**Hand-over after customer visit: 2U liquid-cooled GPU server**

The customer rents out AI computing and has a coolant loop in every rack. They want 3,000 servers a year.

- **Rack:** 19-inch, 2U. Ears 482.6 mm wide, holes 465.1 mm apart. Height 88.9 mm including the cover, which they source separately. From 50 mm behind the posts' face, slide rails leave 438 mm for the body. Closed up, at most 40 mm in front of that face and 950 mm behind it, hoses aside.
- **Handling:** two technicians. 30 kg at most without cover, memory and cards. Each pulling handle bears 250 N.
- **Contents:** their GPU baseboard (316 x 182 mm; four 700 W chips, spaced 144 x 84 mm), two 350 W LGA 4677 CPUs, 32 DDR5 modules 31 mm tall, four low-profile PCIe cards, four 15 mm 2.5-inch NVMe drives.
- **Chip clamping:** 200 to 400 N per GPU, 600 to 1,300 N per CPU.
- **Coolant:** 25% propylene glycol at 40 °C, filtered to 50 µm, 4.5 l/min in all, 3.5 bar, UQD02 couplings. Supply and return must not be crossable. Chips below 90 °C, at most 1 bar lost, proof pressure 10.5 bar.
- **Air:** a further 900 W, front to rear, from a 35 °C room, warmed 20 K at most, even with one fan dead. No opening over 5 mm in front of a fan.
- **Leaks:** a weep from any coolant joint over the boards is caught and reported. A 100 N tug on an outside hose must not reach the chips.
- **Power:** two of their standard supplies (106.5 x 82.1 x 245 mm, 5,250 W, 200 to 240 V, C20). Either one carries everything.
- **Service:** drives, fans and supplies are swapped from outside, running, without tools, with releases under 30 N. Whatever the hand presses to seat a drive bears 50 N. Memory is changed with the coolant loops closed.

---

## 4,400 W in a 2U body

The chips give 4 × 700 + 2 × 350 = 3,500 W to the liquid. The air takes 900 W. At a 15 K rise, inside the 20 K allowed, that needs 900 / (1.15 × 1,005 × 15) = 0.052 m³/s, or 52 l/s.

The body is 437 mm wide and 87 mm high, which leaves 1.9 mm for the cover and play. From front to rear come fans and drives, GPUs, CPUs with memory, a power board, then supplies with cards and hoses between them.

| Choice | Taken | Rejected | Why it loses |
|---|---|---|---|
| Coolant path | three loops, two plates each | one loop through six plates | 4.5 l/min through two couplings of Cv 0.25 loses over 3 bar |
| Drives | four upright, 72 mm wide | flat, two by two | over 140 mm wide, leaving room for three 86 mm fan bays, not four |
| Plate clamping | springs under shoulder screws | plain M4 screws | 0.1 N·m gives about 125 N a screw, 500 N a plate; a GPU allows 400 N |
| Dead fan | film flaps | open bays | air blows back through the stopped fan |

## Three loops

Each loop carries 1.5 l/min, or 25 ml/s, which takes up about 100 W/K. A GPU loop therefore warms by 1,400 / 100 = 14 K, and its second chip sees coolant 7 K warmer than the first. Two couplings lose 0.35 bar.

Each copper plate has 57 fins, 0.3 mm thick, 4 mm high and 40 mm long, with 0.5 mm gaps. The gaps are ten times the filter size. The lid has a header at each end of the fins.

The four GPU hoses run as a bundle over the right CPU, between its memory rows; one then turns off over the outer rows. Supply hoses end in sockets and return hoses in plugs.

## Pressing six plates onto their chips

A shoulder screw stops on its post, so the spring sets the load whatever the torque. A GPU spring (1.2 mm wire, 6.8 mm mean diameter, four coils) gives 16 N/mm. Pressed 4 mm, four of them give 260 N. The CPU springs have 1.6 mm wire and three coils, and give 700 N at 2.8 mm. A 2.5 mm stainless frame spreads the load over the soft copper.

## Liquid above live boards

A silicone tray lies under the elbows of each plate, with a leak cord in it. Hose ends lie at most 34 mm from the plate's middle lengthwise, and the tray reaches 41.5 mm. The brazed seam lies below the tray and would rely on its proof test alone, so a silicone gutter is glued round each plate's base, its floor 2.5 mm under the seam. The load posts stand 3 mm off the plate's ends: the gutter takes 2.5 mm there and 8 mm along the sides, one of which holds a leak cord. It has room for (83 × 74 − 80 × 60) × 3.5 = 4,700 mm³, or 4.7 ml. At the rear panel, split clamps squeeze the 11 mm hoses in 10.2 mm bores and pass a tug to the steel.

## A front that comes apart by hand

Four 80 mm fans slide between dividers 86 mm apart. Two sprung grips latch each module. An upside-down fan meets the fan wall with its plug and stands 12 mm out. The guard's hexagonal holes are 4.3 mm across flats.

Each drive carrier has a lever with a 47 mm arm. Its heel bears on the cage's roof 8.5 mm above the pin and draws the drive in, so 50 N at the tip becomes 50 × 47 / 8.5 = 276 N. Its toe prises the drive out by 6 mm.

The handles are screwed to 2 mm steel ears through steel spacers, so the plastic covers carry no pull.

## Supplies at both sides

Each supply stands in a 107.2 mm bay. The 218.6 mm between the bays holds two risers with two cards each, the ports and the hoses. A 4.4 mm power board joins both supplies, so either can feed every load.

## Pieces and how they are made

| Pieces | Material | Process and what it asks |
|---|---|---|
| Tub, top, rear panel, supply bays, cages, braces, bridges, fan wall | galvanised steel, mostly 1 mm; fan wall 1.5, slotted brace 2 | turret punch, then press brake where bent; one bend radius per sheet but for the drive cage's hems, reliefs, tapped collars |
| Ears | galvanised steel, 2 mm | laser, brake, holes drilled in a jig |
| Dividers, fan guards, slot covers | galvanised steel | dies, as 12,000 or more are made |
| Fan clips, load frames; shields | stainless 304; spring steel 301 | dies; shields formed on a multi-slide |
| Carriers, levers, buttons, keys, ear covers | PC-ABS V0 | injection moulding; draft and even walls |
| Handles, hose clamps | zinc | die casting, tapped afterwards |
| Cold plates | copper | base milled and skived, lid milled, vacuum brazed |
| Drip trays, seam gutters | silicone | moulding |
| Bar handles; their saddles | stainless 304; PA6-GF30 V0 | bent rod; moulding |
| Heat sinks | aluminium 6063 | sawn from an extrusion |
| Springs | spring steel at the cold plates, stainless 304 in the carriers | coiled from wire |
| Flaps, baffle, tag | PC film or sheet | steel-rule die |
| Boards | FR4 | laminated, drilled, reflowed |

Fans, supplies, GPU baseboard, CPUs, sockets, hoses, elbows, couplings and screws are bought.

## Building it around closed loops

1. Press standoffs into the tub; weld in fan wall and dividers; tape on the flaps; fit the ears.
2. Fit fan board, drive cage with its backplane, front top and supply bays.
3. Fit motherboard, power board, GPU baseboard and CPUs.
4. Build the loops on a jig, prove them at 10.5 bar, lay the leak cords in the gutters, then lower all in whole.
5. Lower the rear panel over the hoses, whose slots are open below. Add bridges, risers and braces.
6. Slide in fans, drives and supplies.

## Check against the brief

| Target | Verdict |
|---|---|
| Rack faces, body | met: 482.6 and 465.1 mm; body 437 × 87 mm, against 438 and, with the cover, 88.9 mm, with six studs 2.6 mm proud of its sides to hook into the slide rails |
| 40 mm in front, 950 mm behind | met: 34 mm at the handles, 859 mm at the supply handles |
| 30 kg | estimated at 27 kg; to be weighed |
| 250 N a handle | ear: 250 × 10.6 / (43 × 2² / 6) = 92 MPa with half its height counted, against 140 MPa yield; handle and screws to be tested |
| Contents | met for room, with 32 memory sockets, four card slots and four drive bays; the boards' fast data lanes are still to be laid out and tested |
| Clamping | met at nominal sizes: 260 and 700 N; 0.5 mm less squeeze would leave a CPU under 600 N, so the stack of tolerances is to be added up before release, and the CPU springs pressed further if it comes to that |
| Chips below 90 °C | to be tested; coolant leaves the second GPU at 54 °C |
| 1 bar lost | couplings 0.35 bar; whole loop to be tested |
| 10.5 bar | to be tested on every loop; about 2 MPa on the braze |
| No crossed couplings | met: sockets on the supply hoses, plugs on the returns |
| 20 K air rise, one fan dead | to be tested; each fan moves 61 l/s in free air |
| Air front to rear | missed at the drives, whose air comes from inside and leaves at the front. A fan behind them could not be swapped from outside, so a question to the customer: may the drives alone breathe out at the front? |
| 5 mm openings | met: holes 4.97 mm across corners; slits beside the grips 1.9 mm wide |
| Weeps caught and reported | to be tested: trays catch the hose joints and gutters the brazed seams, with a leak cord in each; a weep on a gutter's far side reaches the cord only through a channel 1.5 mm wide at the plate's ends |
| 100 N hose tug | to be tested |
| One supply carries all | met in total watts and at the socket, with little to spare at 12 V: 5,250 W against 4,400 W, but (4,400 × 0.96 − 2,800) / 12 = 119 A through a socket rated at 125 A; the supply's own limit at 12 V isn't shown and must be had from the customer |
| Swaps without tools | met, but hose tails led to the left lie behind that supply and must be held aside; a question to the customer: can the rack lead them clear of it? |
| Releases under 30 N | to be tested; the drive button's spring gives about 3 N |
| 50 N on the drive lever | about 50 MPa in the lever, beside its vents, and 45 MPa at its pin holes, where PC-ABS yields at about 55 MPa: too little to spare, so the lever's spine and the walls round the pin must be thickened, then tested |
| Memory with loops closed | to be tested: one hose lies over all eight modules at the right wall, and the 54 V and fan leads over those at the left; all must be held aside, with the rear brace off |

Three more weak spots stay open. The fins are shorter than the chips, so heat from the chips' ends must spread through 4 mm of copper; what that adds to their temperature is to be worked out, and the fins lengthened if a chip would pass 90 °C. The handles' 25 mm opening takes only a finger or two; the customer must say whether that will do. The flaps' inner edges overlap the fan sockets by 1 mm and could catch there, so their lower corners must be cut back.

design.py (build123d, millimetres) builds the pieces and their assembly, and ends with product, the parts list, where each made piece names the folder of its shop programs. Its other words: bodies: what moves as one, the first standing still; joins: how the copies of a body hold; joints: a tree, each at 0 in the pose drawn; stops: copies that meet at the end of a range; followers: pushed along until they touch; springs: their two ends; cables: drawn only; order: each copy with the way it comes from, and how far; show: about six seconds of the product at work; bends: pressed aside as the other moves; part_of: the larger machine; limbs: a latch, tab or flap that bends as part of its piece; yearly: how many are made in a year; spec: the ratings, loads, sizes and flows of such a product; tools: tool points with their payload. Part 1 of 3:

FILE: design.py
"""2U liquid-cooled server with four GPUs and two CPUs, without its top cover.

x runs across the rack, y from the rack posts to the rear, z up from the underside. Chassis sheets are drawn where they
stand; all other pieces about their own origin."""
from math import cos, radians, sin

from build123d import *


# Tub
HALF, DEPTH, HEIGHT = 218.5, 830, 87
T, R = 1, 1  # chassis sheet and its inside bend radius
WALL = HALF - T  # inside of the side walls
RELIEF = 1.5
LEDGE_X, LEDGE_SCREW_X = 207.5, 212.5
FLUSH_HEAD, FLUSH_HOLE, COLLAR_H = 4.6, 3.2, 1.1  # thin flat-head M3 screws in tapped collars
STANDOFF_HOLE = 4.2
RAIL_STUD_Y, RAIL_STUD_Z, RAIL_STUD_D = (150, 380, 600), 44, 7  # for the slide rails
RIB_W, RIB_H, LOW_RIB_H, LOW_RIB_Y = 6, 3, 2.5, (460, 520)  # ribs keep the loaded floor out of the next unit
RIBS = [(y, 400, RIB_H) for y in (114, 168, 244, 319, 400, 607)] + [(y, 400, LOW_RIB_H) for y in LOW_RIB_Y] + [(y, 180, RIB_H) for y in (715, 760)]
LID_SLOT_Y, LID_SCREW_Y, LID_PIN_Z = (140, 490), 620, 79  # the top cover's pins slide forward in slots, and two screws lock it

# Front top and fan bays
TOP_DEPTH, TOP_Z = 112, 86
FAN_PITCH, FAN_Z = 86, 42.5
FAN_X = [-95 + FAN_PITCH * i for i in range(4)]
DIVIDER_X = [FAN_X[0] + FAN_PITCH * (i - 0.5) for i in range(5)]
DIVIDER_T, DIVIDER_DEPTH, TAB, TAB_SLOT = 1.5, 90, 6, 1.7
TOP_TAB_Y, FLOOR_TAB_Y = (10, 73), (10, 55)
PANEL_Y, PAD_H = 42, 0.5  # middle of the sunk panels and raised pads
DIMPLE_X, DIMPLE_Y, DIMPLE_H = (-205, -152), (18, 90), 4

# Fan module: fan 80, holes 71.5 apart
FAN_SIZE, FAN_HOLES, FAN_BORE, FAN_HUB = 80, 71.5, 76.4, 38
FAN_DEPTH = 56
GUARD_T, GUARD_W, GUARD_H, GUARD_DEPTH = 0.8, 84.1, 82.6, 50
CELL, CELL_PITCH = 4.3, 5.2  # honeycomb
FAN_REAR = GUARD_T + FAN_DEPTH
CLIP_T, GRIP_H, GRIP_X, GRIP_SWING = 0.6, 28, 41.8, 1.45
BARB_Y, BARB_L, BARB_Z = 6, 6.5, 6
PLUG_W, PLUG_H, PLUG_Z, PLUG_END = 12, 6, -29.5, 72
GUARD_LEAD, GUARD_TURN, FAN_SCREW_H = 3.6, 1.3, 2.2  # the guard's rear edges are turned in

# Fan wall and flaps
FAN_WALL_Y, FAN_WALL_TOP, HALVING_Z = FAN_REAR + CLIP_T + FAN_SCREW_H, 83.8, 72
FAN_WALL_TABS = [x + s * 30 for x in FAN_X for s in (-1, 1)]
WINDOW_X, WINDOW_Z = (10, 38), (14, 76)
FLAP_T, FLAP_LAP, FLAP_ROOT, FLAP_OPEN = 0.15, 2, 77, 60

# Drive cage and carriers: drive 2.5, 69.85 x 100.45 x 15, M3 holes at 14 and 90.6, 61.72 across
BAY_PITCH, BAY_Z, BAY_H = 18, 43, 74
BAY_X = [-208.5 + BAY_PITCH * i for i in range(4)]
CAGE_X, CAGE_FRONT, CAGE_REAR, RIM = -145, -8, 118, 5.3
DRIVE_W, DRIVE_L, DRIVE_T, DRIVE_Y = 69.85, 100.45, 15, 11
DRIVE_HOLES = [(DRIVE_Y + DRIVE_L - y, s * 61.72 / 2) for y in (14, 90.6) for s in (-1, 1)]
DRIVE_PLUG_Z, DRIVE_SOCKET_L = -4.8, 42.7  # SFF-8639, off the drive's middle as SFF-8223 has it
CARRIER_W, CARRIER_H, CARRIER_WALL, RAIL_W, AIRWAY = 17.4, 73.4, 2, 8, 48
BEZEL_FRONT, BEZEL_WALL_Y, DRAFT = -9, 3, 0.5
PIVOT_Y, PIVOT_Z, LEVER_OPEN, LEVER_W = -3.5, 28.5, 40, 13
HEEL_W, HEEL_REST, HEEL_SLOT = 6, 3, (-3.3, 4.5)  # the open lever lies on the bezel's wall, HEEL_REST under its pin
HEEL_TIP, TOE_TIP, EJECT = (0.55, 10.8), (-6.5, 10), 6  # from the pin; the heel draws the drive in, the toe prises it out
BUTTON_W, BUTTON_TOP, BUTTON_H, BUTTON_TRAVEL = 10, -18.5, 12.5, 2.2
BUTTON_PINS, PIN_D, PIN_L = [(-6, -25.5), (0, -8)], 2, 17  # y, z
TAIL_W, TAIL_FRONT, TAIL_TOP = 3, -2.4, -3.3  # the button's tail
LATCH_SPRING_D, LEVER_SPRING_WIRE, LEVER_SPRING_L, BUTTON_SPRING_WIRE, BUTTON_SPRING_L = 3.5, 0.3, 7, 0.35, 10
SPINE_W, SPINE_GAP = 1.8, 0.3
BUTTON_SPRING_Y, LEVER_SPRING_Z = -0.5, 20.5
SHIELD_T, SHIELD_Y, SHIELD_END = 0.15, 6.5, 26
TAG_X, TAG_W, TAG_NECK, TAG_T, TAG_TRAVEL = -180, 44, 36, 1.5, 60
CATCH_W, CATCH_ROOT, CATCH_SWING = 2.5, 20, 2  # the tag's detent

# Ears: rack 19 2U, 482.6 over the ears, holes 465.1 apart
EAR_X, RACK_HOLE_X, RACK_HOLE_Z = 482.6 / 2, 465.1 / 2, HEIGHT / 2 - 6.35
EAR_T, EAR_FRONT, COVER_WALL, THUMB_TRAVEL, FERRULE_HOLE = 2, -10, 1.5, 8, 6.4
COVER_W = 22.5
COVER_X = EAR_X - COVER_W / 2
HANDLE_Z, HANDLE_H, HANDLE_REACH, HANDLE_W, HANDLE_HOLES = 64, 42, 24, 7, 33
SPACER_D = 6  # the handles are screwed to the ears through steel, not through the covers
POWER_KEY, ID_KEY = (-232, 25), (-232, 18)  # x, z
LAMPS = [(x, z) for x in (-236.5, -228) for z in (5.5, 9.5, 13.5)]
PANEL_SCREWS = [(-224, 21), (-232.3, 8)]
POWER_KEY_D, ID_KEY_D, KEY_PROUD = 5.5, 2.8, 1
KEY_GAP, SWITCH_TRAVEL, PANEL_SCREW_D = 0.3, 0.25, 1.7  # the gap keeps a key off its switch whatever the tolerances
PANEL_BOARD_Y, PANEL_BOARD_T, SWITCH_H, KEY_FLANGE, CABLE_NOTCH = -4, 1, 1.5, 0.8, 2.6
KEY_STEM, KEY_TRAVEL = PANEL_BOARD_Y - PANEL_BOARD_T - SWITCH_H - KEY_GAP - EAR_FRONT - COVER_WALL, KEY_GAP + SWITCH_TRAVEL

# Braces
SLOTTED_Y, SLOTTED_LOW, SLOTTED_END_LOW, SLOTTED_STEP, BAR = 343, 60, 36, 179, 4
SLOTTED_T = 2
SLOTTED_POSTS = (-146, -78, -27, 27, 78, 146)
BRACE_Y, BRACE_LOW, BRACE_TOP, BRACE_W = 540, 75.5, 86, 24
BRACE_TABS, TAB_LOW, BRACE_TIE = [(12, 38), (62, 84), (106, 135), (165, 190)], 71, (70, 80)
BAFFLE_T = 0.5

# Rear bays
BAY_WALL_X, BAY_FRONT = 109.3, 630
SUPPLY_W, SUPPLY_H, SUPPLY_L, SUPPLY_X = 106.5, 82.1, 200, (BAY_WALL_X + HALF) / 2
SUPPLY_LATCH_Z, SUPPLY_CATCH_Y, SUPPLY_LATCH_ROOT, SUPPLY_LATCH_SWING = 20, 808, 770, 3
TONGUE_Z, TONGUE_W, TONGUE_END = 27, 70, 614
RISERS = [(-102, -18, 620), (7, 86, 580)]  # left, right, front
REAR_STRIP_Y = 808
GAP_X, HOSE_Z, HOSE_SLOT = (-7.5, 97), (32, 47, 62), 12.5
JAW_R, JAW_T, JAW_L, JAW_H, JAW_BORE, JAW_SCREW_Y, JAW_SCREW_Z = 9, 5.5, 14, 60, 10.2, -10, 26  # the hose clamps
EARTH_STUD, TOOTHED_T, VENT_D, VENT_PITCH = (83, 15), 1.5, 5, 6

# Low-profile PCIe cards, parts downward: slots 20.32 apart, bracket 79.2 x 18.42 x 0.86 and 59 from the key
CARD_Z, BRACKET_Y, KEY_TO_BRACKET = (45, 45 + 20.32), DEPTH - 2 * T, 59
BRACKET_Z = [z - 7.2 for z in CARD_Z]
BRACKET_L, BRACKET_W, BRACKET_T, BRACKET_TAB, BRACKET_SCREW, BRACKET_TIP = 79.2, 18.42, 0.86, 11.4, 5.1, (7.3, 10.2)
SHELF_X = [right - 78.6 for _, right, _ in RISERS]  # where the brackets' tabs lie
CARD_WINDOW, FRAME_Z, RISER_LIFT = (4.5, 69.5, 15.2), (26, 68.5), 9  # a riser is lifted out of its slot, then drawn forward
POSTS = [(right - 5.5, 632) for _, right, _ in RISERS]
PORTS = {"LAN 1": (-84, 17, 14.5), "LAN 2": (-62, 17, 14.5), "USB": (-38, 16, 17), "VGA": (36, 32, 13.5)}  # x, width, height
PORT_PEG_Y = 823.2
PORT_PEGS = [(PORTS[name][0] + s * span / 2, PORT_PEG_Y) for name, span in (("LAN 1", 12.7), ("LAN 2", 12.7), ("VGA", 25)) for s in (-1, 1)]

# Boards
BOARD_Z, MAIN_T, CARD_T, POWER_BOARD_Z, POWER_T, BOARD_HOLE = 6, 2.4, 1.6, 18, 4.4, 3.5
MAIN_TOP, POWER_TOP = BOARD_Z + MAIN_T, POWER_BOARD_Z + POWER_T
MAIN_OUTLINE = [(-214, 348), (214, 348), (214, 584), (106, 584), (106, 827), (-106, 827), (-106, 584), (-214, 584)]
MAIN_HOLES = [(s * x, y) for s in (-1, 1) for x, y in ((200, 356), (68, 356), (204, 416), (200, 577), (68, 577), (90, 680), (90, 790))] + [(0, 416)]
MAIN_PADS = [(x, y) for x in (-178, -28, 28, 178) for y in LOW_RIB_Y]  # carry the memory slots on the ribs
POWER_OUTLINE = [(-212, 581), (212, 581), (212, 627), (-212, 627)]
MIDDLE_POST, POST_PASS = (62, 618), 7  # stands through the motherboard, beside the 12 V terminals
POWER_HOLES = [(s * x, y) for s in (-1, 1) for x, y in ((207, 620), (120, 620), (163, 594))] + [MIDDLE_POST]
FAN_BOARD_OUTLINE = [(-134, 66), (202, 66), (202, 100), (-134, 100)]
FAN_BOARD_HOLES = [(x + 17, 86) for x in FAN_X] + [(-126, 74)]
BACKPLANE_HOLES = [(x, BAY_Z + s * 30.5) for x in (-208, -155) for s in (-1, 1)]
RISER_KEY = BRACKET_Y - KEY_TO_BRACKET
RISER_GAP, RISER_SLOT_Y, RISER_SLOT_L = 10, RISER_KEY - 30, 89  # PCIe x16
RISER_Y, RISER_HOLES = (664, 804), [(676, 74), (796, 74)]  # y, z
CPU_X, CPU_Y, SOCKET_H, CPU_H, BOLSTER_T, BACKPLATE_T = (-105, 105), 498, 4, 4.6, 1.5, 2.2
SOCKET_FEET, SOCKET_SCREWS = ([(sx * x, sy * y) for sx in (-1, 1) for sy in (-1, 1)] for x, y in ((50, 14), (20, 34.5)))  # to the floor; to the backplate
FOOT_HOLES, BACKPLATE_HOLES = ([(cpu - y, CPU_Y + x) for cpu in CPU_X for x, y in spots] for spots in (SOCKET_FEET, SOCKET_SCREWS))
DIMM_PITCH, DIMM_FIRST, DIMM_SLOT_L, DIMM_L = 7.5, 47, 134, 133.35  # DDR5
DIMM_X = [x + s * (DIMM_FIRST + DIMM_PITCH * i) for x in CPU_X for s in (-1, 1) for i in range(8)]
CHIP_H = 3
REGULATORS, CHIPSET, NETWORK_CHIP = [(x, 420) for x in CPU_X], (-58, 700), (40, 740)
GPU_X, GPU_Y, GPU_BOARD_TOP, GPU_TOP = (-42, 102), (164, 248), 14, 25
GPU_HOLES = [(x, y) for x in (-122, 182) for y in (130, 206, 282)]
GPU_SIGNAL_X, GPU_POWER_X, GPU_SOCKET_Y = (-30, 0, 30, 120), (-84, -104), 297
TERMINALS = {"54V": (-200, 601), "54V return": (-182, 601), "fans": (-142, 596), "drives": (-116, 596), "12V": (30, 603), "12V return": (48, 603), "link": (-42, 621)}
SECOND_POST = 15  # a terminal takes 85 A, so 12 V has two to a pole
MAIN_INLET_Y, NVME_SOCKET, PANEL_HEADER, LEAK_HEADER = 640, (-88, 640), (-182, 358), (-182, 380)
FAN_HEADER, BACKPLANE_HEADER, BACKPLANE_SIGNAL, PANEL_SOCKET = (FAN_X[0], 91), (-184.7, 14.5), (-181, 72), (-228, 14.5)
GPU_LINK_Y, FAN_SOCKET_Y, SUPPLY_SOCKET_Y = 360, 71.5, 617.5

# Cold plates
PLATE_L, PLATE_W, BASE_T, LID_T = 80, 60, 4, 10
FIN_T, FIN_PITCH, FIN_H, FIN_L, FINS = 0.3, 0.8, 4, 40, 57
ROOM_L, ROOM_W, ROOM_R, PORT_X, PORT_D = 68, 46, 4.5, 26, 10  # ports M10x1
ROOM_H = FIN_H + 0.1  # braze fills the gap over the fins
FRAME_L, FRAME_W, FRAME_T = 116, 76, 2.5
FRAME_SCREWS = [(-36, -25), (36, 25)]
LOAD_POINTS = [(sx * 47, sy * 31) for sx in (-1, 1) for sy in (-1, 1)]
GPU_SPRING_D, GPU_SPRING_WIRE, LOAD_SPRING_L, SHOULDER_L = 8, 1.2, 10.5, 20
SCREW_THREAD, CIRCLIP_Z, CIRCLIP_T = 5, 1.2, 0.7  # a clip under the frame keeps screw and spring on it
TRAY_L, TRAY_W, TRAY_H, TRAY_FLOOR, TRAY_WALL, WELL_D = 83, 43, 3.5, 1, 1.2, 18
GUTTER_L, GUTTER_W, GUTTER_H, GUTTER_FLOOR, GUTTER_WALL = 85, 76, 5, 1.5, 1  # passes between the load posts
CPU_SPRING_D, CPU_SPRING_WIRE = 8.6, 1.6  # these also press the CPU onto the 4677 contacts of its socket
LID_TOP = BASE_T + LID_T
FRAME_TOP = LID_TOP + FRAME_T
POST_TOP = FRAME_TOP + LOAD_SPRING_L - SHOULDER_L
ELBOW_D, ELBOW_AXIS, BARB_START, BARB_END, WATERWAY = 14, 12, 8, 26, 5
CPU_TOP = MAIN_TOP + SOCKET_H + CPU_H
PLATES = [Location((x, y, GPU_TOP)) for y in GPU_Y for x in GPU_X] + [Location((x, CPU_Y, CPU_TOP), (0, 0, 90)) for x in CPU_X]

# Bridges over the GPU plates
BRIDGE_X, BRIDGE_L, BRIDGE_W, BRIDGE_TOP, BRIDGE_LIP = sum(GPU_X) / 2, 230, 52, 70, 8
BRIDGE_FOOT_Z, FOOT_SCREW_X, FOOT_SCREW_Y = GPU_TOP + FRAME_TOP, 52, 12
BAIL_D, BAIL_L, BAIL_REACH, BAIL_R, BAIL_PIN, BAIL_X, BAIL_Y = 5, 128, 22, 7.5, 16, 12, 8
SADDLE_X, SADDLE_HOLES = BAIL_L / 2 + 13, 16

# Hoses
HOSE_D, HOSE_BORE, HOSE_R, COUPLING_D = 11, 6.4, 30, 13.5
GPU_HOSE_Z, CPU_HOSE_Z = GPU_TOP + LID_TOP + ELBOW_AXIS, CPU_TOP + LID_TOP + ELBOW_AXIS
BUNDLE_X, BUNDLE_Z, TIE_Y = [CPU_X[1] + HOSE_D * (k - 1.5) * 1.02 for k in range(4)], 58, 435  # the GPUs' hoses pass over a CPU, clear of the memory
LANE_PITCH, LANE_X, LANE_Y, LANE_R = 13, -373, 908, 160

UP, DOWN, LEFT, RIGHT, FRONT, REAR = (0, 0, 1), (0, 0, -1), (-1, 0, 0), (1, 0, 0), (0, -1, 0), (0, 1, 0)
SIDES = (-1, 1)
ON_BASE = (Align.CENTER, Align.CENTER, Align.MIN)


def at(x, y, z, way=UP, along=None):
    """A place whose z points the given way."""
    return Location(Plane((x, y, z), x_dir=along or (REAR if way[0] else RIGHT), z_dir=way))


def block(x, y, z, mode=Mode.ADD):
    """A box between the limits x, y and z."""
    with Locations((sum(x) / 2, sum(y) / 2, sum(z) / 2)):
        Box(*(abs(b - a) for a, b in (x, y, z)), mode=mode)


def rod(places, d, start, end, mode=Mode.ADD):
    """A cylinder from start to end along the z of each place."""
    with Locations(*[place * Pos(0, 0, (start + end) / 2) for place in places]):
        Cylinder(d / 2, abs(end - start), mode=mode)


def drill(places, d, depth):
    rod(places, d, -depth, 0, Mode.SUBTRACT)


def bent(axis, middle, span, t=T, r=R):
    """A bent strip: its middle line, seen along the axis, runs over the span."""
    low, high = sorted(span)
    plane = {"x": Plane.YZ.offset(low), "y": Plane.XZ.offset(-high), "z": Plane.XY.offset(low)}[axis]
    with BuildSketch(plane) as section:
        with BuildLine():
            FilletPolyline(*middle, radius=r + t / 2)
        trace(line_width=t)
    extrude(section.sketch, amount=high - low, dir=plane.z_dir)


def turned(profile, arc=360):
    """A round piece from its (radius, z) outline."""
    with BuildPart() as piece:
        with BuildSketch(Plane.XZ):
            Polygon(*profile, align=None)
        revolve(axis=Axis.Z, revolution_arc=arc)
    return piece.part


def form(forms, t=T):
    """Press forms in sheet. Each stands on the face that it rises from."""
    for place, f in forms:
        if f["type"] == "countersink":
            sunk = (f["d"] - f["hole"]) / 2
            with Locations(place * Pos(0, 0, -sunk)):
                Cone(f["hole"] / 2, f["d"] / 2, sunk, align=ON_BASE, mode=Mode.SUBTRACT)
            drill([place], f["hole"], t)
        elif f["type"] == "extrude":
            rod([place], f["tap"] + t, 0, f["h"])
            rod([place], f["tap"], -t, f["h"], Mode.SUBTRACT)
        elif f["type"] == "lance":
            with Locations(place * Pos(0, 0, -t / 2)):
                Box(f["w"], f["l"], t, mode=Mode.SUBTRACT)
            with Locations(place * Location((0, -f["l"] / 2, -t / 2), (f["rise"], 0, 0)) * Pos(0, f["l"] / 2 - 0.1, 0)):
                Box(f["w"], f["l"] + 0.2, t)
        else:  # emboss or bridge: the underside is the same shape, one thickness lower
            h = f["h"]
            with BuildPart() as hump:
                if f["type"] == "bridge":
                    with BuildSketch(Plane.XZ):
                        Trapezoid(f["l"], h, 45, align=(Align.CENTER, Align.MIN))
                    extrude(amount=f["w"] / 2, both=True)
                elif "d" in f:
                    Cone(f["d"] / 2 + h, f["d"] / 2, h, align=ON_BASE)
                else:
                    with BuildSketch():
                        RectangleRounded(f["l"] + 2 * h, f["w"] + 2 * h, f["r"] + h)
                    extrude(amount=h, taper=45)
            add(place * hump.part)
            add(place * Pos(0, 0, -t) * hump.part, mode=Mode.SUBTRACT)
            if "hole" in f:
                drill([place * Pos(0, 0, h)], f["hole"], t)


def emboss(l, w, h, r=2):
    return {"type": "emboss", "l": l, "w": w, "h": h, "r": r}


def sinks(seats):
    return [(seat, {"type": "countersink", "d": FLUSH_HEAD, "hole": FLUSH_HOLE}) for seat in seats]


def collars(seats, under=T):
    """Tapped collars on the far side of a sheet that lies so far under the screws' heads."""
    return [(seat * Location((0, 0, -under - T), (180, 0, 0)), {"type": "extrude", "tap": 3, "h": COLLAR_H}) for seat in seats]


def honeycomb(columns, rows, pitch):
    """Middles of the cells, in upright columns about the origin."""
    return [(i * pitch * cos(radians(30)), (j + i % 2 / 2) * pitch) for i in range(-columns, columns + 1) for j in range(-rows, rows + 1 - i % 2)]


def perforate(place, cells, across, depth):
    with BuildSketch(Plane(place)) as holes:
        with Locations(*cells):
            RegularPolygon(across / 2, 6, major_radius=False)
    extrude(holes.sketch, amount=-depth, mode=Mode.SUBTRACT)


# Where the screws sit
LEDGES = [((30, 78), TOP_Z - T), ((650, 680), HEIGHT - T), ((796, 826), HEIGHT - T)]
TOP_SEATS = [at(s * LEDGE_SCREW_X, y, TOP_Z) for s in SIDES for y in (38, 70)]
DIMPLE_SEATS = [at(x, y, TOP_Z - DIMPLE_H) for x in DIMPLE_X for y in DIMPLE_Y]
BACKPLANE_SEATS = [at(x, CAGE_REAR + CARD_T, z, REAR) for x, z in BACKPLANE_HOLES]
EAR_SEATS = {s: [at(s * WALL, y, z, (-s, 0, 0)) for y in (14, 34) for z in (16, 70)] for s in SIDES}
HANDLE_SEATS = {s: [at(s * COVER_X, 0, HANDLE_Z + k * HANDLE_HOLES / 2, REAR) for k in SIDES] for s in SIDES}
SLOTTED_SEATS = [at(s * HALF, SLOTTED_Y + 8, z, (s, 0, 0)) for s in SIDES for z in (46, 72)]
BRACE_SEATS = [at(s * HALF, BRACE_Y + y, 80, (s, 0, 0)) for s in SIDES for y in (9, 19)]
BAY_TOP_SEATS = {s: [at(s * LEDGE_SCREW_X, y, HEIGHT) for y in (665, 818)] for s in SIDES}
BAY_FLOOR_SEATS = {s: [at(s * 103, y, 0, DOWN) for y in (650, 800)] for s in SIDES}
BAY_REAR_SEATS = {s: [at(s * (BAY_WALL_X + T), 822, z, (s, 0, 0)) for z in (17, 74)] for s in SIDES}
REAR_FLOOR_SEATS = [at(x, 822, 0, DOWN) for x in (-80, -22, 8, 82)]
RISER_SEATS = [[at(x, 820, HEIGHT) for x in (left + 10, right - 12)] for left, right, _ in RISERS]

FRAME_SEATS = [at(x + 10, DEPTH, FRAME_Z[1] + 3, REAR) for x in SHELF_X]
POST_SEATS, POST_FEET = ([at(x, y, z, way) for x, y in POSTS] for z, way in ((HEIGHT, UP), (0, DOWN)))
COVER_SEATS = [[at(x - BRACKET_T, BRACKET_Y + BRACKET_SCREW, z, LEFT) for z in BRACKET_Z] for x in SHELF_X]
JAW_SEATS = [at(x + JAW_T / 2, DEPTH, HOSE_Z[1] + JAW_SCREW_Z, REAR) for x in GAP_X]
LID_SEATS = [at(s * HALF, LID_SCREW_Y, LID_PIN_Z, (s, 0, 0)) for s in SIDES]

RAIL_STUDS = [at(s * WALL, y, RAIL_STUD_Z, (s, 0, 0)) for s in SIDES for y in RAIL_STUD_Y]
LOW_STANDOFFS = MAIN_HOLES + FOOT_HOLES + GPU_HOLES + FAN_BOARD_HOLES

# Press forms of each sheet
TUB_FORMS = (
    sinks(EAR_SEATS[-1] + EAR_SEATS[1] + SLOTTED_SEATS + BRACE_SEATS + BAY_FLOOR_SEATS[-1] + BAY_FLOOR_SEATS[1] + REAR_FLOOR_SEATS + POST_FEET)
    + collars(TOP_SEATS + BAY_TOP_SEATS[-1] + BAY_TOP_SEATS[1]) + collars(LID_SEATS, 0) + [(at(0, y, T), emboss(l, RIB_W, h)) for y, l, h in RIBS]
    + [(at(TAG_X + s * (TAG_W / 2 + 5.5), 62, T, UP, REAR), emboss(70, 3, 4, 1)) for s in SIDES])  # carry the cage, guide the tag
TOP_FORMS = (
    sinks(TOP_SEATS)
    + [(at(x, PANEL_Y, TOP_Z - T, DOWN), emboss(38, 60, 1)) for x in FAN_X]  # hold the fan modules down
    + [(at(x + shift, PANEL_Y, TOP_Z), {**emboss(w, 74, PAD_H), "hole": 2.5}) for x, shift, w in zip(DIVIDER_X, (3.5, 0, 0, 0, -3.5), (11, 22, 22, 22, 11))]
    + [(at(x, y, TOP_Z - T, DOWN), {"type": "emboss", "d": 6.5, "h": DIMPLE_H, "hole": 3.4}) for x in DIMPLE_X for y in DIMPLE_Y])
GUIDE_X = [x + 1.3 for x in BAY_X] + [x + 7.3 for x in BAY_X[:-1]]  # each side of the carriers' rails
CAGE_FORMS = (
    collars(DIMPLE_SEATS) + collars(BACKPLANE_SEATS, CARD_T)
    + [(at(TAG_X, 12, BAY_Z - BAY_H / 2 - T, DOWN, REAR), {"type": "bridge", "l": 20, "w": 4, "h": 2.3})]  # holds the tag down
    + [(at(x, 54, BAY_Z + s * BAY_H / 2, (0, 0, -s), REAR), {"type": "bridge", "l": 56, "w": 3.5, "h": 1.2}) for x in GUIDE_X for s in SIDES])
BAY_FORMS = {s: sinks(BAY_TOP_SEATS[s] + BAY_REAR_SEATS[s]) + collars(BAY_FLOOR_SEATS[s]) + [(at(s * 165, 682, HEIGHT - T, DOWN), emboss(56, 80, 1.2))] for s in SIDES}
RISER_FORMS = [sinks(RISER_SEATS[i] + [POST_SEATS[i]]) + collars([FRAME_SEATS[i]]) + collars(COVER_SEATS[i], BRACKET_T)
               + [(at(x, y, HEIGHT - T, DOWN), emboss(l, w, 1.2)), (at(RISERS[i][1] - 10, 718, HEIGHT - T, DOWN, REAR), emboss(78, 3, 1, 1))]
               for i, (x, y, l, w) in enumerate(((-63, 634, 66, 16), (49, 610, 48, 38)))]
REAR_FORMS = collars(REAR_FLOOR_SEATS + BAY_REAR_SEATS[-1] + BAY_REAR_SEATS[1] + RISER_SEATS[0] + RISER_SEATS[1]) + sinks(FRAME_SEATS + JAW_SEATS)
HANDLE_SINK = {"type": "countersink", "d": 6.8, "hole": 4.2}
EAR_FORMS = {s: [(seat, HANDLE_SINK) for seat in HANDLE_SEATS[s]] for s in SIDES}
CLIP_FORMS = [(at(s * (GRIP_X + CLIP_T / 2), BARB_Y + BARB_L / 2, s * BARB_Z, (s, 0, 0), (0, 0, s)), {"type": "lance", "w": 7, "l": BARB_L, "rise": 9}) for s in SIDES]
SADDLE_SEATS = [at(BAIL_X + s * SADDLE_X, BAIL_Y + k * SADDLE_HOLES / 2, BRIDGE_TOP + 3) for s in SIDES for k in SIDES]
FOOT_SEATS = [at(s * (GPU_X[1] - BRIDGE_X + FOOT_SCREW_X), k * FOOT_SCREW_Y, BRIDGE_FOOT_Z + T) for s in SIDES for k in SIDES]
BRIDGE_FORMS = collars(SADDLE_SEATS, 3)


# ---------------------------------------------------------------- chassis
def make_tub():
    mid = HALF - T / 2
    with BuildPart() as tub:
        bent("y", [(-mid, HEIGHT), (-mid, T / 2), (mid, T / 2), (mid, HEIGHT)], (0, DEPTH))
        for s in SIDES:
            for (start, end), top in LEDGES:  # ledges under the covers
                block((s * WALL, s * HALF), (start - RELIEF, end + RELIEF), (top - 3, HEIGHT), Mode.SUBTRACT)
                bent("y", [(s * mid, top - 3), (s * mid, top - T / 2), (s * LEDGE_X, top - T / 2)], (start, end))
            for y in LID_SLOT_Y:
                block((s * WALL, s * HALF), (y, y + 6), (LID_PIN_Z, HEIGHT), Mode.SUBTRACT)
                block((s * WALL, s * HALF), (y - 8, y + 6), (LID_PIN_Z - 2.5, LID_PIN_Z + 2.5), Mode.SUBTRACT)
        block((HALF - 3.5, HALF), (0, 3.5), (0, HEIGHT), Mode.SUBTRACT)
        bent("z", [(mid, 3.5), (mid, T / 2), (DIVIDER_X[-1] + 1, T / 2)], (3.5, TOP_Z - T - 0.3))  # closes the front beside the last fan
        with Locations(*[(x, y, 0) for x in DIVIDER_X for y in FLOOR_TAB_Y], *[Location((x, FAN_WALL_Y + DIVIDER_T / 2, 0), (0, 0, 90)) for x in FAN_WALL_TABS]):
            Box(TAB_SLOT, TAB + 0.2, T, align=ON_BASE, mode=Mode.SUBTRACT)
        drill([at(x, y, T) for x, y in LOW_STANDOFFS + POWER_HOLES], STANDOFF_HOLE, T)
        rod(RAIL_STUDS, RAIL_STUD_D, 0, T, Mode.SUBTRACT)
        catch_window(-HALF)
        form(TUB_FORMS)
    return tub.part


def catch_window(x):
    """The seat of a supply's latch."""
    block((x, x + T), (SUPPLY_CATCH_Y - 9, SUPPLY_CATCH_Y + 0.3), (SUPPLY_LATCH_Z - 6, SUPPLY_LATCH_Z + 6), Mode.SUBTRACT)


def make_front_top():
    with BuildPart() as top:
        block((-WALL + 0.2, WALL - 0.2), (0, TOP_DEPTH), (TOP_Z - T, TOP_Z))
        form(TOP_FORMS)
        with Locations(*[(x, y, TOP_Z - T) for x in DIVIDER_X for y in TOP_TAB_Y]):
            Box(TAB_SLOT, TAB + 0.2, T + PAD_H, align=ON_BASE, mode=Mode.SUBTRACT)
    return top.part


def make_divider():
    with BuildPart() as divider:
        x = (-DIVIDER_T / 2, DIVIDER_T / 2)
        block(x, (0, DIVIDER_DEPTH), (T, TOP_Z - T))
        for tabs, z in ((TOP_TAB_Y, (TOP_Z - T, TOP_Z + PAD_H)), (FLOOR_TAB_Y, (0, T))):
            for y in tabs:
                block(x, (y - TAB / 2, y + TAB / 2), z)
        for end, top in ((DIVIDER_DEPTH, HALVING_Z - 6), (FAN_WALL_Y - 0.1 + TAB_SLOT, HALVING_Z)):  # hooks over the fan wall
            block(x, (FAN_WALL_Y - 0.1, end), (0, top), Mode.SUBTRACT)
        block(x, (BARB_Y - 0.3, BARB_Y + BARB_L + 0.5), (FAN_Z - 11, FAN_Z + 11), Mode.SUBTRACT)  # seat of both barbs
        fillet(divider.edges().filter_by(Axis.X).filter_by(lambda e: e.center().Z > 15 and e.center().Z < 60), 0.8)
        drill([at(x[1], seat.position.Y, seat.position.Z, RIGHT) for seat in EAR_SEATS[1]], 7, DIVIDER_T)  # let a driver reach the ear's screws
    return divider.part


def make_fan_wall():
    """A beam across the floor. It stops the fans, and the plug of one that is upside down."""
    y, slot = (FAN_WALL_Y, FAN_WALL_Y + DIVIDER_T), TAB_SLOT / 2
    with BuildPart() as wall:
        block((DIVIDER_X[0] - slot, DIVIDER_X[-1] + slot), y, (T, FAN_WALL_TOP))
        for x in FAN_WALL_TABS:
            block((x - TAB / 2, x + TAB / 2), y, (0, T))
        for x in DIVIDER_X:
            block((x - slot, x + slot), y, (HALVING_Z, FAN_WALL_TOP), Mode.SUBTRACT)
        for x in FAN_X:
            with Locations((x, sum(y) / 2, FAN_Z + PLUG_Z)):
                Box(PLUG_W + 2, DIVIDER_T, PLUG_H + 2, mode=Mode.SUBTRACT)
            for s in SIDES:
                block([x + s * edge for edge in WINDOW_X], y, WINDOW_Z, Mode.SUBTRACT)
    return wall.part


def make_flap():
    """Film behind a fan's two windows. The fan blows it open."""
    y, inner, outer = (0, FLAP_T), WINDOW_X[0] - FLAP_LAP, WINDOW_X[1] + FLAP_LAP
    with BuildPart() as flap:
        block((-outer, outer), y, (WINDOW_Z[0] - FLAP_LAP, FAN_WALL_TOP))
        block((-inner, inner), y, (0, FLAP_ROOT), Mode.SUBTRACT)
    return flap.part


def make_drive_cage():
    left, start, end = -WALL + 0.2, CAGE_FRONT + 3.5, CAGE_REAR - 3.5
    floor, roof = (BAY_Z + s * (BAY_H + T) / 2 for s in SIDES)
    face, top, side = CAGE_FRONT + T / 2, TOP_Z - T / 2, DIVIDER_X[0] - (DIVIDER_T + T) / 2
    with BuildPart() as cage:
        bent("y", [(left, roof), (CAGE_X, roof), (CAGE_X, floor), (left, floor)], (start, end))
        bent("x", [(start, roof), (face, roof), (face, top), (0, top)], (left, CAGE_X - 2.5), r=(top - roof - T) / 2)  # open hems, back to the front top and the divider
        bent("z", [(CAGE_X, start), (CAGE_X, face), (side, face), (side, 0)], (floor + 2.5, roof - 2.5), r=(side - CAGE_X - T) / 2)
        for span in ((left, TAG_X - TAG_NECK / 2 - 0.3), (TAG_X + TAG_NECK / 2 + 0.3, CAGE_X - 2.5)):
            bent("x", [(start, floor), (face, floor), (face, floor - RIM)], span)
        for z, way in ((roof, -1), (floor, 1)):  # seats of the backplane
            bent("x", [(end, z), (CAGE_REAR - T / 2, z), (CAGE_REAR - T / 2, z + way * 10.8)], (left, CAGE_X - 4))
        for z, s in ((roof, -1), (floor, 1)):  # the corners begin behind the rim, which then clears the brake's die
            block((CAGE_X - 2.5, CAGE_X + T), (start, 0.5), (z - s * T, z + s * 2.5), Mode.SUBTRACT)
        for x in BAY_X:  # the levers' heels catch here
            block((x - HEEL_W / 2 - 1, x + HEEL_W / 2 + 1), HEEL_SLOT, (roof - T, roof + T), Mode.SUBTRACT)
        form(CAGE_FORMS)
    return cage.part


def make_slotted_brace():
    end, y, side, middle = WALL - 3 * SLOTTED_T, (SLOTTED_Y, SLOTTED_Y + SLOTTED_T), WALL - SLOTTED_T / 2, SLOTTED_Y + SLOTTED_T / 2
    with BuildPart() as brace:
        with BuildSketch(Plane.XZ.offset(-SLOTTED_Y)):
            with Locations((0, SLOTTED_END_LOW)):
                Rectangle(2 * end, BRACE_TOP - SLOTTED_END_LOW, align=(Align.CENTER, Align.MIN))
                Rectangle(2 * SLOTTED_STEP, SLOTTED_LOW - SLOTTED_END_LOW, align=(Align.CENTER, Align.MIN), mode=Mode.SUBTRACT)
        extrude(amount=-SLOTTED_T)
        low, high = SLOTTED_LOW + BAR, BRACE_TOP - BAR
        posts = (-end, *SLOTTED_POSTS, end)
        for a, b in zip(posts, posts[1:]):
            block((a + BAR / 2, b - BAR / 2), y, (low, high), Mode.SUBTRACT)
        for s in SIDES:
            block((s * (SLOTTED_STEP + BAR), s * (end - BAR / 2)), y, (SLOTTED_END_LOW + BAR, low), Mode.SUBTRACT)
            bent("z", [(s * end, middle), (s * side, middle), (s * side, SLOTTED_Y + 14)], (SLOTTED_END_LOW, BRACE_TOP), SLOTTED_T, 2)
        drill(SLOTTED_SEATS, 3, T + SLOTTED_T)  # tapped M3
    return brace.part


def make_rear_brace():
    end, top = WALL - 3.5, BRACE_TOP - T / 2
    with BuildPart() as brace:
        bent("x", [(BRACE_Y + T / 2, BRACE_LOW), (BRACE_Y + T / 2, top), (BRACE_Y + BRACE_W, top)], (-end, end))
        for s in SIDES:
            bent("y", [(s * end, top), (s * (WALL - T / 2), top), (s * (WALL - T / 2), BRACE_LOW)], (BRACE_Y + 4, BRACE_Y + BRACE_W))
        for x in BRACE_TABS:
            block(x, (BRACE_Y, BRACE_Y + T), (TAB_LOW, BRACE_LOW))
        with Locations(*[(x, BRACE_Y + T / 2, z) for x, z in (BRACE_TIE, (25, 75), (119, 75))]):  # for cable ties
            Box(8, T, 1.5, mode=Mode.SUBTRACT)
        drill([at(-30, BRACE_Y, 80, FRONT)], 3, T)
        form(collars(BRACE_SEATS))
    return brace.part


def make_brace_tie():
    loop = BRACE_TIE[1] - 0.75 - TAB_LOW
    with BuildPart() as tie:
        with BuildSketch(Plane.YZ), Locations((0, loop / 2)):
            RectangleRounded(5, loop + 2, 1.9)
            with Locations((-3, 0)):
                Rectangle(3, 4)
            RectangleRounded(3, loop, 0.9, mode=Mode.SUBTRACT)
        extrude(amount=2.4, both=True)
    return tie.part


def make_baffle():
    """Insulating film on the rear brace, over the hoses and cables that pass there."""
    with BuildPart() as baffle:
        with BuildSketch():
            Polygon((-78, 0), (138, 0), (138, 14), (126, 22), (88, 22), (88, 8), (66, 8), (50, 27), (-78, 27), align=None)
        extrude(amount=BAFFLE_T)
    return baffle.part


def make_supply_bay(s):
    wall, top = s * (BAY_WALL_X + T / 2), HEIGHT - T / 2
    with BuildPart() as bay:
        bent("y", [(s * (WALL - 0.2), top), (wall, top), (wall, 1.5 * T), (s * 98, 1.5 * T)], (BAY_FRONT + 3.5, DEPTH))
        for span in ((s * 113, s * 133), (s * 197, s * (WALL - 0.2))):  # the supply's stops
            bent("x", [(BAY_FRONT + 3.5, top), (BAY_FRONT + T / 2, top), (BAY_FRONT + T / 2, 80)], span)
        bent("z", [(wall, BAY_FRONT + 3.5), (wall, BAY_FRONT), (s * 135, BAY_FRONT)], (40, 74))  # meets the fingers of one upside down
        if s > 0:
            catch_window(BAY_WALL_X)
        form(BAY_FORMS[s])
    return bay.part


def make_finger_strip():
    """Under a bay's roof."""
    with BuildPart() as strip:
        bent("x", [(0, -0.05), (-4, -0.05), (-10, -3.2), (-16, -0.6)], (-45, 45), 0.1)
        with GridLocations(9, 0, 9, 1), Locations((0, -14, 0)):
            Box(0.8, 20, 8, mode=Mode.SUBTRACT)
    return strip.part


def make_riser_cage(i):
    """The frame at its rear, which holds the cards' brackets."""
    (left, right, front), shelf, (start, end, high) = RISERS[i], SHELF_X[i], CARD_WINDOW
    wall, face, y, lug = right - T / 2, BRACKET_Y + T / 2, (BRACKET_Y - R, BRACKET_Y + T), FRAME_SEATS[i].position
    with BuildPart() as cage:
        bent("y", [(left, HEIGHT - T / 2), (wall, HEIGHT - T / 2), (wall, FRAME_Z[0])], (front, DEPTH - 4))
        block((right - 3, right), (REAR_STRIP_Y - 4, DEPTH), (FRAME_Z[1], HEIGHT), Mode.SUBTRACT)
        block((right - 3, right), (front, 645), (0, 78), Mode.SUBTRACT)  # for the hoses
        block((right - 20, right - 7), (790, 794), (HEIGHT - T, HEIGHT), Mode.SUBTRACT)  # finger slot
        if i == 0:  # reaches over to the supply's bay
            block((-BAY_WALL_X, left), (front, BAY_FRONT - 1), (HEIGHT - T, HEIGHT))
        bent("z", [(wall, DEPTH - 4), (wall, face), (shelf + 3.5, face)], FRAME_Z)
        bent("z", [(shelf + 3.5, face), (shelf + T / 2, face), (shelf + T / 2, BRACKET_Y + BRACKET_TAB)], (FRAME_Z[0] + 2.5, FRAME_Z[1] - 1))
        block((lug.X - 5, lug.X + 5), (BRACKET_Y, BRACKET_Y + T), (FRAME_Z[1], lug.Z + 3))
        for z in BRACKET_Z:
            block((shelf + start, shelf + end), y, (z - high / 2, z + high / 2), Mode.SUBTRACT)
            block((right - 4, right), y, (z - BRACKET_TIP[1] / 2 - 0.3, z + BRACKET_TIP[1] / 2 + 0.3), Mode.SUBTRACT)  # takes the bracket's tip
        drill([at(right, y, z, RIGHT) for y, z in RISER_HOLES], STANDOFF_HOLE, T)
        form(RISER_FORMS[i])
    return cage.part


REAR_VENTS = [(x + VENT_PITCH * i, z + VENT_PITCH * j) for x, z, columns, rows in (
    *[(shelf + 17, 72, 10, 2) for shelf in SHELF_X], (-22, 11, 1, 3), (3.5, 11, 3, 3), (56.5, 11, 4, 3)) for i in range(columns) for j in range(rows)]

def make_rear_panel():
    """It comes down over the hoses, whose slots are open below. Its openings are."""
    face, side, top = DEPTH - T / 2, BAY_WALL_X - T / 2, HEIGHT - 1.5 * T
    y, lip, slot = (DEPTH - T, DEPTH), side - 2.5 - GAP_X[1], HOSE_SLOT / 2
    with BuildPart() as panel:
        bent("z", [(-side, 816), (-side, face), (side, face), (side, 816)], (4.5, top - 3))
        bent("x", [(face, top - 3), (face, top), (REAR_STRIP_Y + 2, top)], (-side + 2.5, side - 2.5))
        bent("x", [(face, 4.5), (face, 1.5 * T), (816, 1.5 * T)], (-96, GAP_X[1]))
        for x in GAP_X:
            bent("x", [(REAR_STRIP_Y + 2, top), (REAR_STRIP_Y - 1, top), (REAR_STRIP_Y - 1, 78)], (x - lip, x + lip))  # lips over the hoses
            block((x - slot, x + slot), (816, DEPTH), (0, HOSE_Z[2] + slot), Mode.SUBTRACT)
        for x in SHELF_X:  # round the brackets, their tabs and, when the riser is lifted, their screws
            block((x, x + CARD_WINDOW[1] + 0.5), y, (FRAME_Z[0] + 2, FRAME_Z[1] - 2), Mode.SUBTRACT)
            block((x - 1.5, x + 3), y, (FRAME_Z[0] + 2, FRAME_Z[1] + RISER_LIFT), Mode.SUBTRACT)
            for z in BRACKET_Z:
                block((x - 4, x + 5), y, (z + RISER_LIFT - 4, z + RISER_LIFT + 4), Mode.SUBTRACT)
        for x, w, h in PORTS.values():
            block((x - w / 2, x + w / 2), y, (MAIN_TOP - 0.4, MAIN_TOP - 0.4 + h), Mode.SUBTRACT)
        for spots, d in ((REAR_VENTS, VENT_D), ([EARTH_STUD], 4)):
            drill([at(x, DEPTH, z, REAR) for x, z in spots], d, T)
        form(REAR_FORMS)
    return panel.part

def make_slot_cover():
    """A vented low-profile PCIe bracket, about the inner corner of its tab."""
    mid, (tip_l, tip_w) = -BRACKET_T / 2, BRACKET_TIP
    with BuildPart() as cover:
        bent("z", [(mid, BRACKET_TAB), (mid, mid), (BRACKET_L - tip_l, mid)], (-BRACKET_W / 2, BRACKET_W / 2), BRACKET_T)
        block((BRACKET_L - tip_l, BRACKET_L), (-BRACKET_T, 0), (-tip_w / 2, tip_w / 2))
        drill([at(sum(CARD_WINDOW[:2]) / 2 + x, 0, z, REAR) for z, x in honeycomb(1, 5, 6.1)], 4.7, BRACKET_T)
        drill([at(0, BRACKET_SCREW, 0, RIGHT)], 3.6, BRACKET_T)
    return cover.part


def make_tag():
    """Its head stops it going in, and its tail coming out. Bumps on two springy arms catch behind the cage's rim."""
    head, neck, tail, neck_end, tip = TAG_W / 2, TAG_NECK / 2, TAG_W / 2 - 0.2, CAGE_FRONT + T + TAG_TRAVEL, CAGE_FRONT + 1.5
    arm = [(neck - CATCH_W - 2, CAGE_FRONT), (neck - CATCH_W - 2, CATCH_ROOT), (neck - CATCH_W, CATCH_ROOT), (neck - CATCH_W, tip), (neck, tip), (neck + 1, tip + 1), (neck, tip + 4)]
    half = [(head, CAGE_FRONT - 10), (head, CAGE_FRONT), *arm, (neck, neck_end), (tail, neck_end), (tail, neck_end + 44)]
    with BuildPart() as tag:
        with BuildSketch() as blank:
            Polygon(*half, *[(-x, y) for x, y in half[::-1]], align=None)
            fillet(blank.vertices().group_by(Axis.Y)[0], 8)
        extrude(amount=TAG_T)
    return tag.part


# ---------------------------------------------------------------- ears
def make_ear(s):
    with BuildPart() as ear:
        bent("z", [(s * (HALF + EAR_T / 2), 42), (s * (HALF + EAR_T / 2), -EAR_T / 2), (s * EAR_X, -EAR_T / 2)], (0, HEIGHT), EAR_T, 2)
        drill([seat * Pos(0, 0, -T) for seat in EAR_SEATS[s]], 3, EAR_T)  # tapped M3
        drill([at(s * RACK_HOLE_X, 0, RACK_HOLE_Z, REAR)], FERRULE_HOLE, EAR_T)
        form(EAR_FORMS[s], EAR_T)
    return ear.part


def make_ear_cover(s):
    """The left one is the control panel."""
    depth, inner = -EAR_FRONT - EAR_T, EAR_FRONT + COVER_WALL
    with BuildPart() as cover:
        with BuildSketch(Plane(at(s * COVER_X, -EAR_T, HEIGHT / 2, FRONT))):
            RectangleRounded(COVER_W, HEIGHT, 2)
        extrude(amount=depth, taper=1)
        with BuildSketch(Plane(at(s * COVER_X, -EAR_T, HEIGHT / 2, FRONT))):
            RectangleRounded(COVER_W - 2 * COVER_WALL, HEIGHT - 2 * COVER_WALL, 0.8)
        extrude(amount=depth - COVER_WALL, taper=1, mode=Mode.SUBTRACT)
        fillet(cover.edges().group_by(Axis.Y)[1], 0.5)
        fillet(cover.edges().group_by(Axis.Y)[0], 0.8)
        with Locations(*[seat * Pos(0, 0, inner) for seat in HANDLE_SEATS[s]]):  # posts round the spacers
            Cone(SPACER_D / 2 + 1.2, SPACER_D / 2 + 1.1, depth - COVER_WALL, align=ON_BASE)
        with Locations(*[seat * Pos(0, 0, EAR_FRONT) for seat in HANDLE_SEATS[s]]):
            Cone(SPACER_D / 2 + 0.1, SPACER_D / 2 + 0.2, depth, align=ON_BASE, mode=Mode.SUBTRACT)
        drill([at(s * RACK_HOLE_X, EAR_FRONT, RACK_HOLE_Z, FRONT)], 10.4, COVER_WALL)  # passes over the thumb screw
        block((s * HALF, s * EAR_X), (EAR_FRONT, EAR_FRONT + 0.3), (30.5, 31.5), Mode.SUBTRACT)  # line over the lower field
        if s < 0:
            with Locations(*[at(x, inner, z, REAR) for x, z in PANEL_SCREWS]):
                Cone(2.3, 2.2, PANEL_BOARD_Y - PANEL_BOARD_T - inner, align=ON_BASE)
            with Locations(*[at(x, PANEL_BOARD_Y - PANEL_BOARD_T, z, FRONT) for x, z in PANEL_SCREWS]):
                Cone(0.4 * PANEL_SCREW_D, 0.37 * PANEL_SCREW_D, 4, align=ON_BASE, mode=Mode.SUBTRACT)
            for spots, d in (([POWER_KEY], POWER_KEY_D + 0.4), ([ID_KEY], ID_KEY_D + 0.4), (LAMPS, 1.8)):
                drill([at(x, EAR_FRONT, z, FRONT) for x, z in spots], d, COVER_WALL)
            block((-HALF - 3, -HALF), (-EAR_T - CABLE_NOTCH, -EAR_T), (2, 2 + CABLE_NOTCH), Mode.SUBTRACT)  # for the cable
    return cover.part


HANDLE_TAPS = [at(0, 0, s * HANDLE_HOLES / 2, REAR) for s in SIDES]


def make_handle(tapped=True):
    """Its feet stand on y = 0."""
    with BuildPart() as handle:
        with BuildSketch(Plane.YZ):
            SlotOverall(2 * HANDLE_REACH, HANDLE_H)
            SlotOverall(2 * (HANDLE_REACH - 4), HANDLE_H - 17, mode=Mode.SUBTRACT)
            split(bisect_by=Plane.YZ, keep=Keep.BOTTOM)
        extrude(amount=HANDLE_W / 2, both=True, taper=1)
        if tapped:
            drill(HANDLE_TAPS, 4, 7)  # M4
    return handle.part


# ---------------------------------------------------------------- fan module, about the middle of its face
FAN_SEATS = [(sx * FAN_HOLES / 2, sz * FAN_HOLES / 2) for sx in SIDES for sz in SIDES]
GUARD_CELLS = [(x, z) for x, z in honeycomb(8, 7, CELL_PITCH) if 6 < abs(complex(x, z)) < 44 and abs(x) + abs(z) < 60]


def make_fan_guard():
    z, mid = (GUARD_H - GUARD_T) / 2, GUARD_T / 2
    with BuildPart() as guard:
        half = [(GUARD_DEPTH, z - GUARD_TURN), (GUARD_DEPTH - GUARD_LEAD, z), (mid, z)]
        bent("x", half + [(y, -z) for y, z in half[::-1]], (-GUARD_W / 2, GUARD_W / 2), GUARD_T, 0.7)
        for s in SIDES:  # room for the grips
            block((s * 39.6, s * GUARD_W), (0, GUARD_T), (-GRIP_H / 2 - 0.5, GRIP_H / 2 + 0.5), Mode.SUBTRACT)
        perforate(at(0, 0, 0, FRONT), GUARD_CELLS, CELL, GUARD_T)
        drill([at(x, 0, z, FRONT) for x, z in FAN_SEATS], 4.3, GUARD_T)
    return guard.part


def make_fan_clip():
    """A ring behind the fan, whose two springy arms end in the grips."""
    y = FAN_REAR + CLIP_T / 2
    arm = [(GRIP_X, y), (GRIP_X, -2), (GRIP_X - 8.5, -7), (GRIP_X - 8.5, -12)]
    with BuildPart() as clip:
        bent("z", [(-x, y) for x, y in arm[::-1]] + arm, (-GRIP_H / 2, GRIP_H / 2), CLIP_T, 0.8)
        block((-FAN_SIZE / 2, FAN_SIZE / 2), (FAN_REAR, FAN_REAR + CLIP_T), (-FAN_SIZE / 2, FAN_SIZE / 2))
        drill([at(0, FAN_REAR, 0, FRONT)], 74, CLIP_T)
        drill([at(x, FAN_REAR, z, FRONT) for x, z in FAN_SEATS], 4.3, CLIP_T)
        form(CLIP_FORMS, CLIP_T)
    return clip.part


def make_fan_frame():
    axis = [at(0, GUARD_T, 0, REAR)]
    with BuildPart() as frame:
        with BuildSketch(Plane(axis[0]), Plane(axis[0]).offset(FAN_DEPTH - 6)):
            RectangleRounded(FAN_SIZE, FAN_SIZE, 3.5)
        extrude(amount=6)
        chamfer(frame.faces().sort_by(Axis.Y)[0].edges(), 0.4)
        rod(axis, FAN_BORE + 1.8, 0, FAN_DEPTH)
        rod(axis, FAN_BORE, 0, FAN_DEPTH, Mode.SUBTRACT)
        rod(axis, FAN_HUB, 32, FAN_DEPTH)  # motor
        block((-39, 39), (FAN_REAR - 6, FAN_REAR), (-1, 1))  # struts
        block((-1.5, 1.5), (FAN_REAR - 6, FAN_REAR), (-39, 39))
        block((-PLUG_W / 2, PLUG_W / 2), (FAN_REAR - 4, PLUG_END), (PLUG_Z - PLUG_H / 2, PLUG_Z + PLUG_H / 2))
        drill([at(x, GUARD_T, z, FRONT) for x, z in FAN_SEATS], 4, FAN_DEPTH)  # M4 inserts
        drill([at(0, GUARD_T + 32, 0, FRONT)], 4, 12)
    return frame.part


def make_fan_rotor():
    axis = at(0, GUARD_T, 0, REAR)
    with BuildPart() as rotor:
        with Locations(*[axis * Rot(0, 0, 360 / 7 * k) * Location((27, 0, 18), (55, 0, 0)) for k in range(7)]):
            Box(22, 28, 1.2)
        rod([axis], FAN_BORE - 1.5, 4, 32, Mode.INTERSECT)
        rod([axis], FAN_HUB, 3, 31.5)
        rod([axis], 3.9, 31.5, 43.9)
    return rotor.part


def make_fan_socket():
    with BuildPart() as socket:
        block((-9, 9), (PLUG_END - 8, PLUG_END + 5), (BOARD_Z + CARD_T - FAN_Z, PLUG_Z + 5.5))
        block((-PLUG_W / 2 - 0.2, PLUG_W / 2 + 0.2), (PLUG_END - 8, PLUG_END + 0.5), (PLUG_Z - PLUG_H / 2 - 0.2, PLUG_Z + PLUG_H / 2 + 0.2), Mode.SUBTRACT)
        chamfer(socket.faces().sort_by(Axis.Y)[0].inner_wires()[0].edges(), 1.2)
    return socket.part


# ---------------------------------------------------------------- drive carrier, about the middle of its bay's mouth
WEB_X, DRIVE_X = -CARRIER_W / 2, -CARRIER_W / 2 + CARRIER_WALL
CARRIER_PINS = [(PIVOT_Y, PIVOT_Z), *BUTTON_PINS]
DRIVE_SEATS = [at(WEB_X, y, z, LEFT) for y, z in DRIVE_HOLES]


def make_bezel_room():
    """The hollow that lever and button lie in, with its vents; a side core forms it."""
    inside, half = CARRIER_H / 2 - CARRIER_WALL, -DRIVE_X
    with BuildPart() as room:
        with BuildSketch(Plane(at(0, BEZEL_FRONT, 0, FRONT))):
            with Locations((0, (inside + BUTTON_TOP - 2) / 2)):
                Rectangle(2 * half, inside - BUTTON_TOP + 2)
            with Locations((0, (BUTTON_TOP - inside) / 2)):
                Rectangle(BUTTON_W + 0.6, inside + BUTTON_TOP)
        extrude(amount=BEZEL_FRONT - BEZEL_WALL_Y, taper=DRAFT)
        wall = (BEZEL_WALL_Y, BEZEL_WALL_Y + CARRIER_WALL)
        block((-half + 0.2, half - 0.2), wall, (PIVOT_Z - HEEL_REST, inside - 0.2))
        block((-HEEL_W / 2 - 0.4, HEEL_W / 2 + 0.4), (BEZEL_FRONT, 0), (inside - 1, CARRIER_H / 2))  # for heel and toe
        for z in range(-14, 16, 7):
            block((-5, 5), wall, (z - 2.5, z + 2.5))
        rod([at(0, BEZEL_WALL_Y, LEVER_SPRING_Z, FRONT)], 2.4, 0, 2, Mode.SUBTRACT)  # spigot of the lever's spring
    return room.part
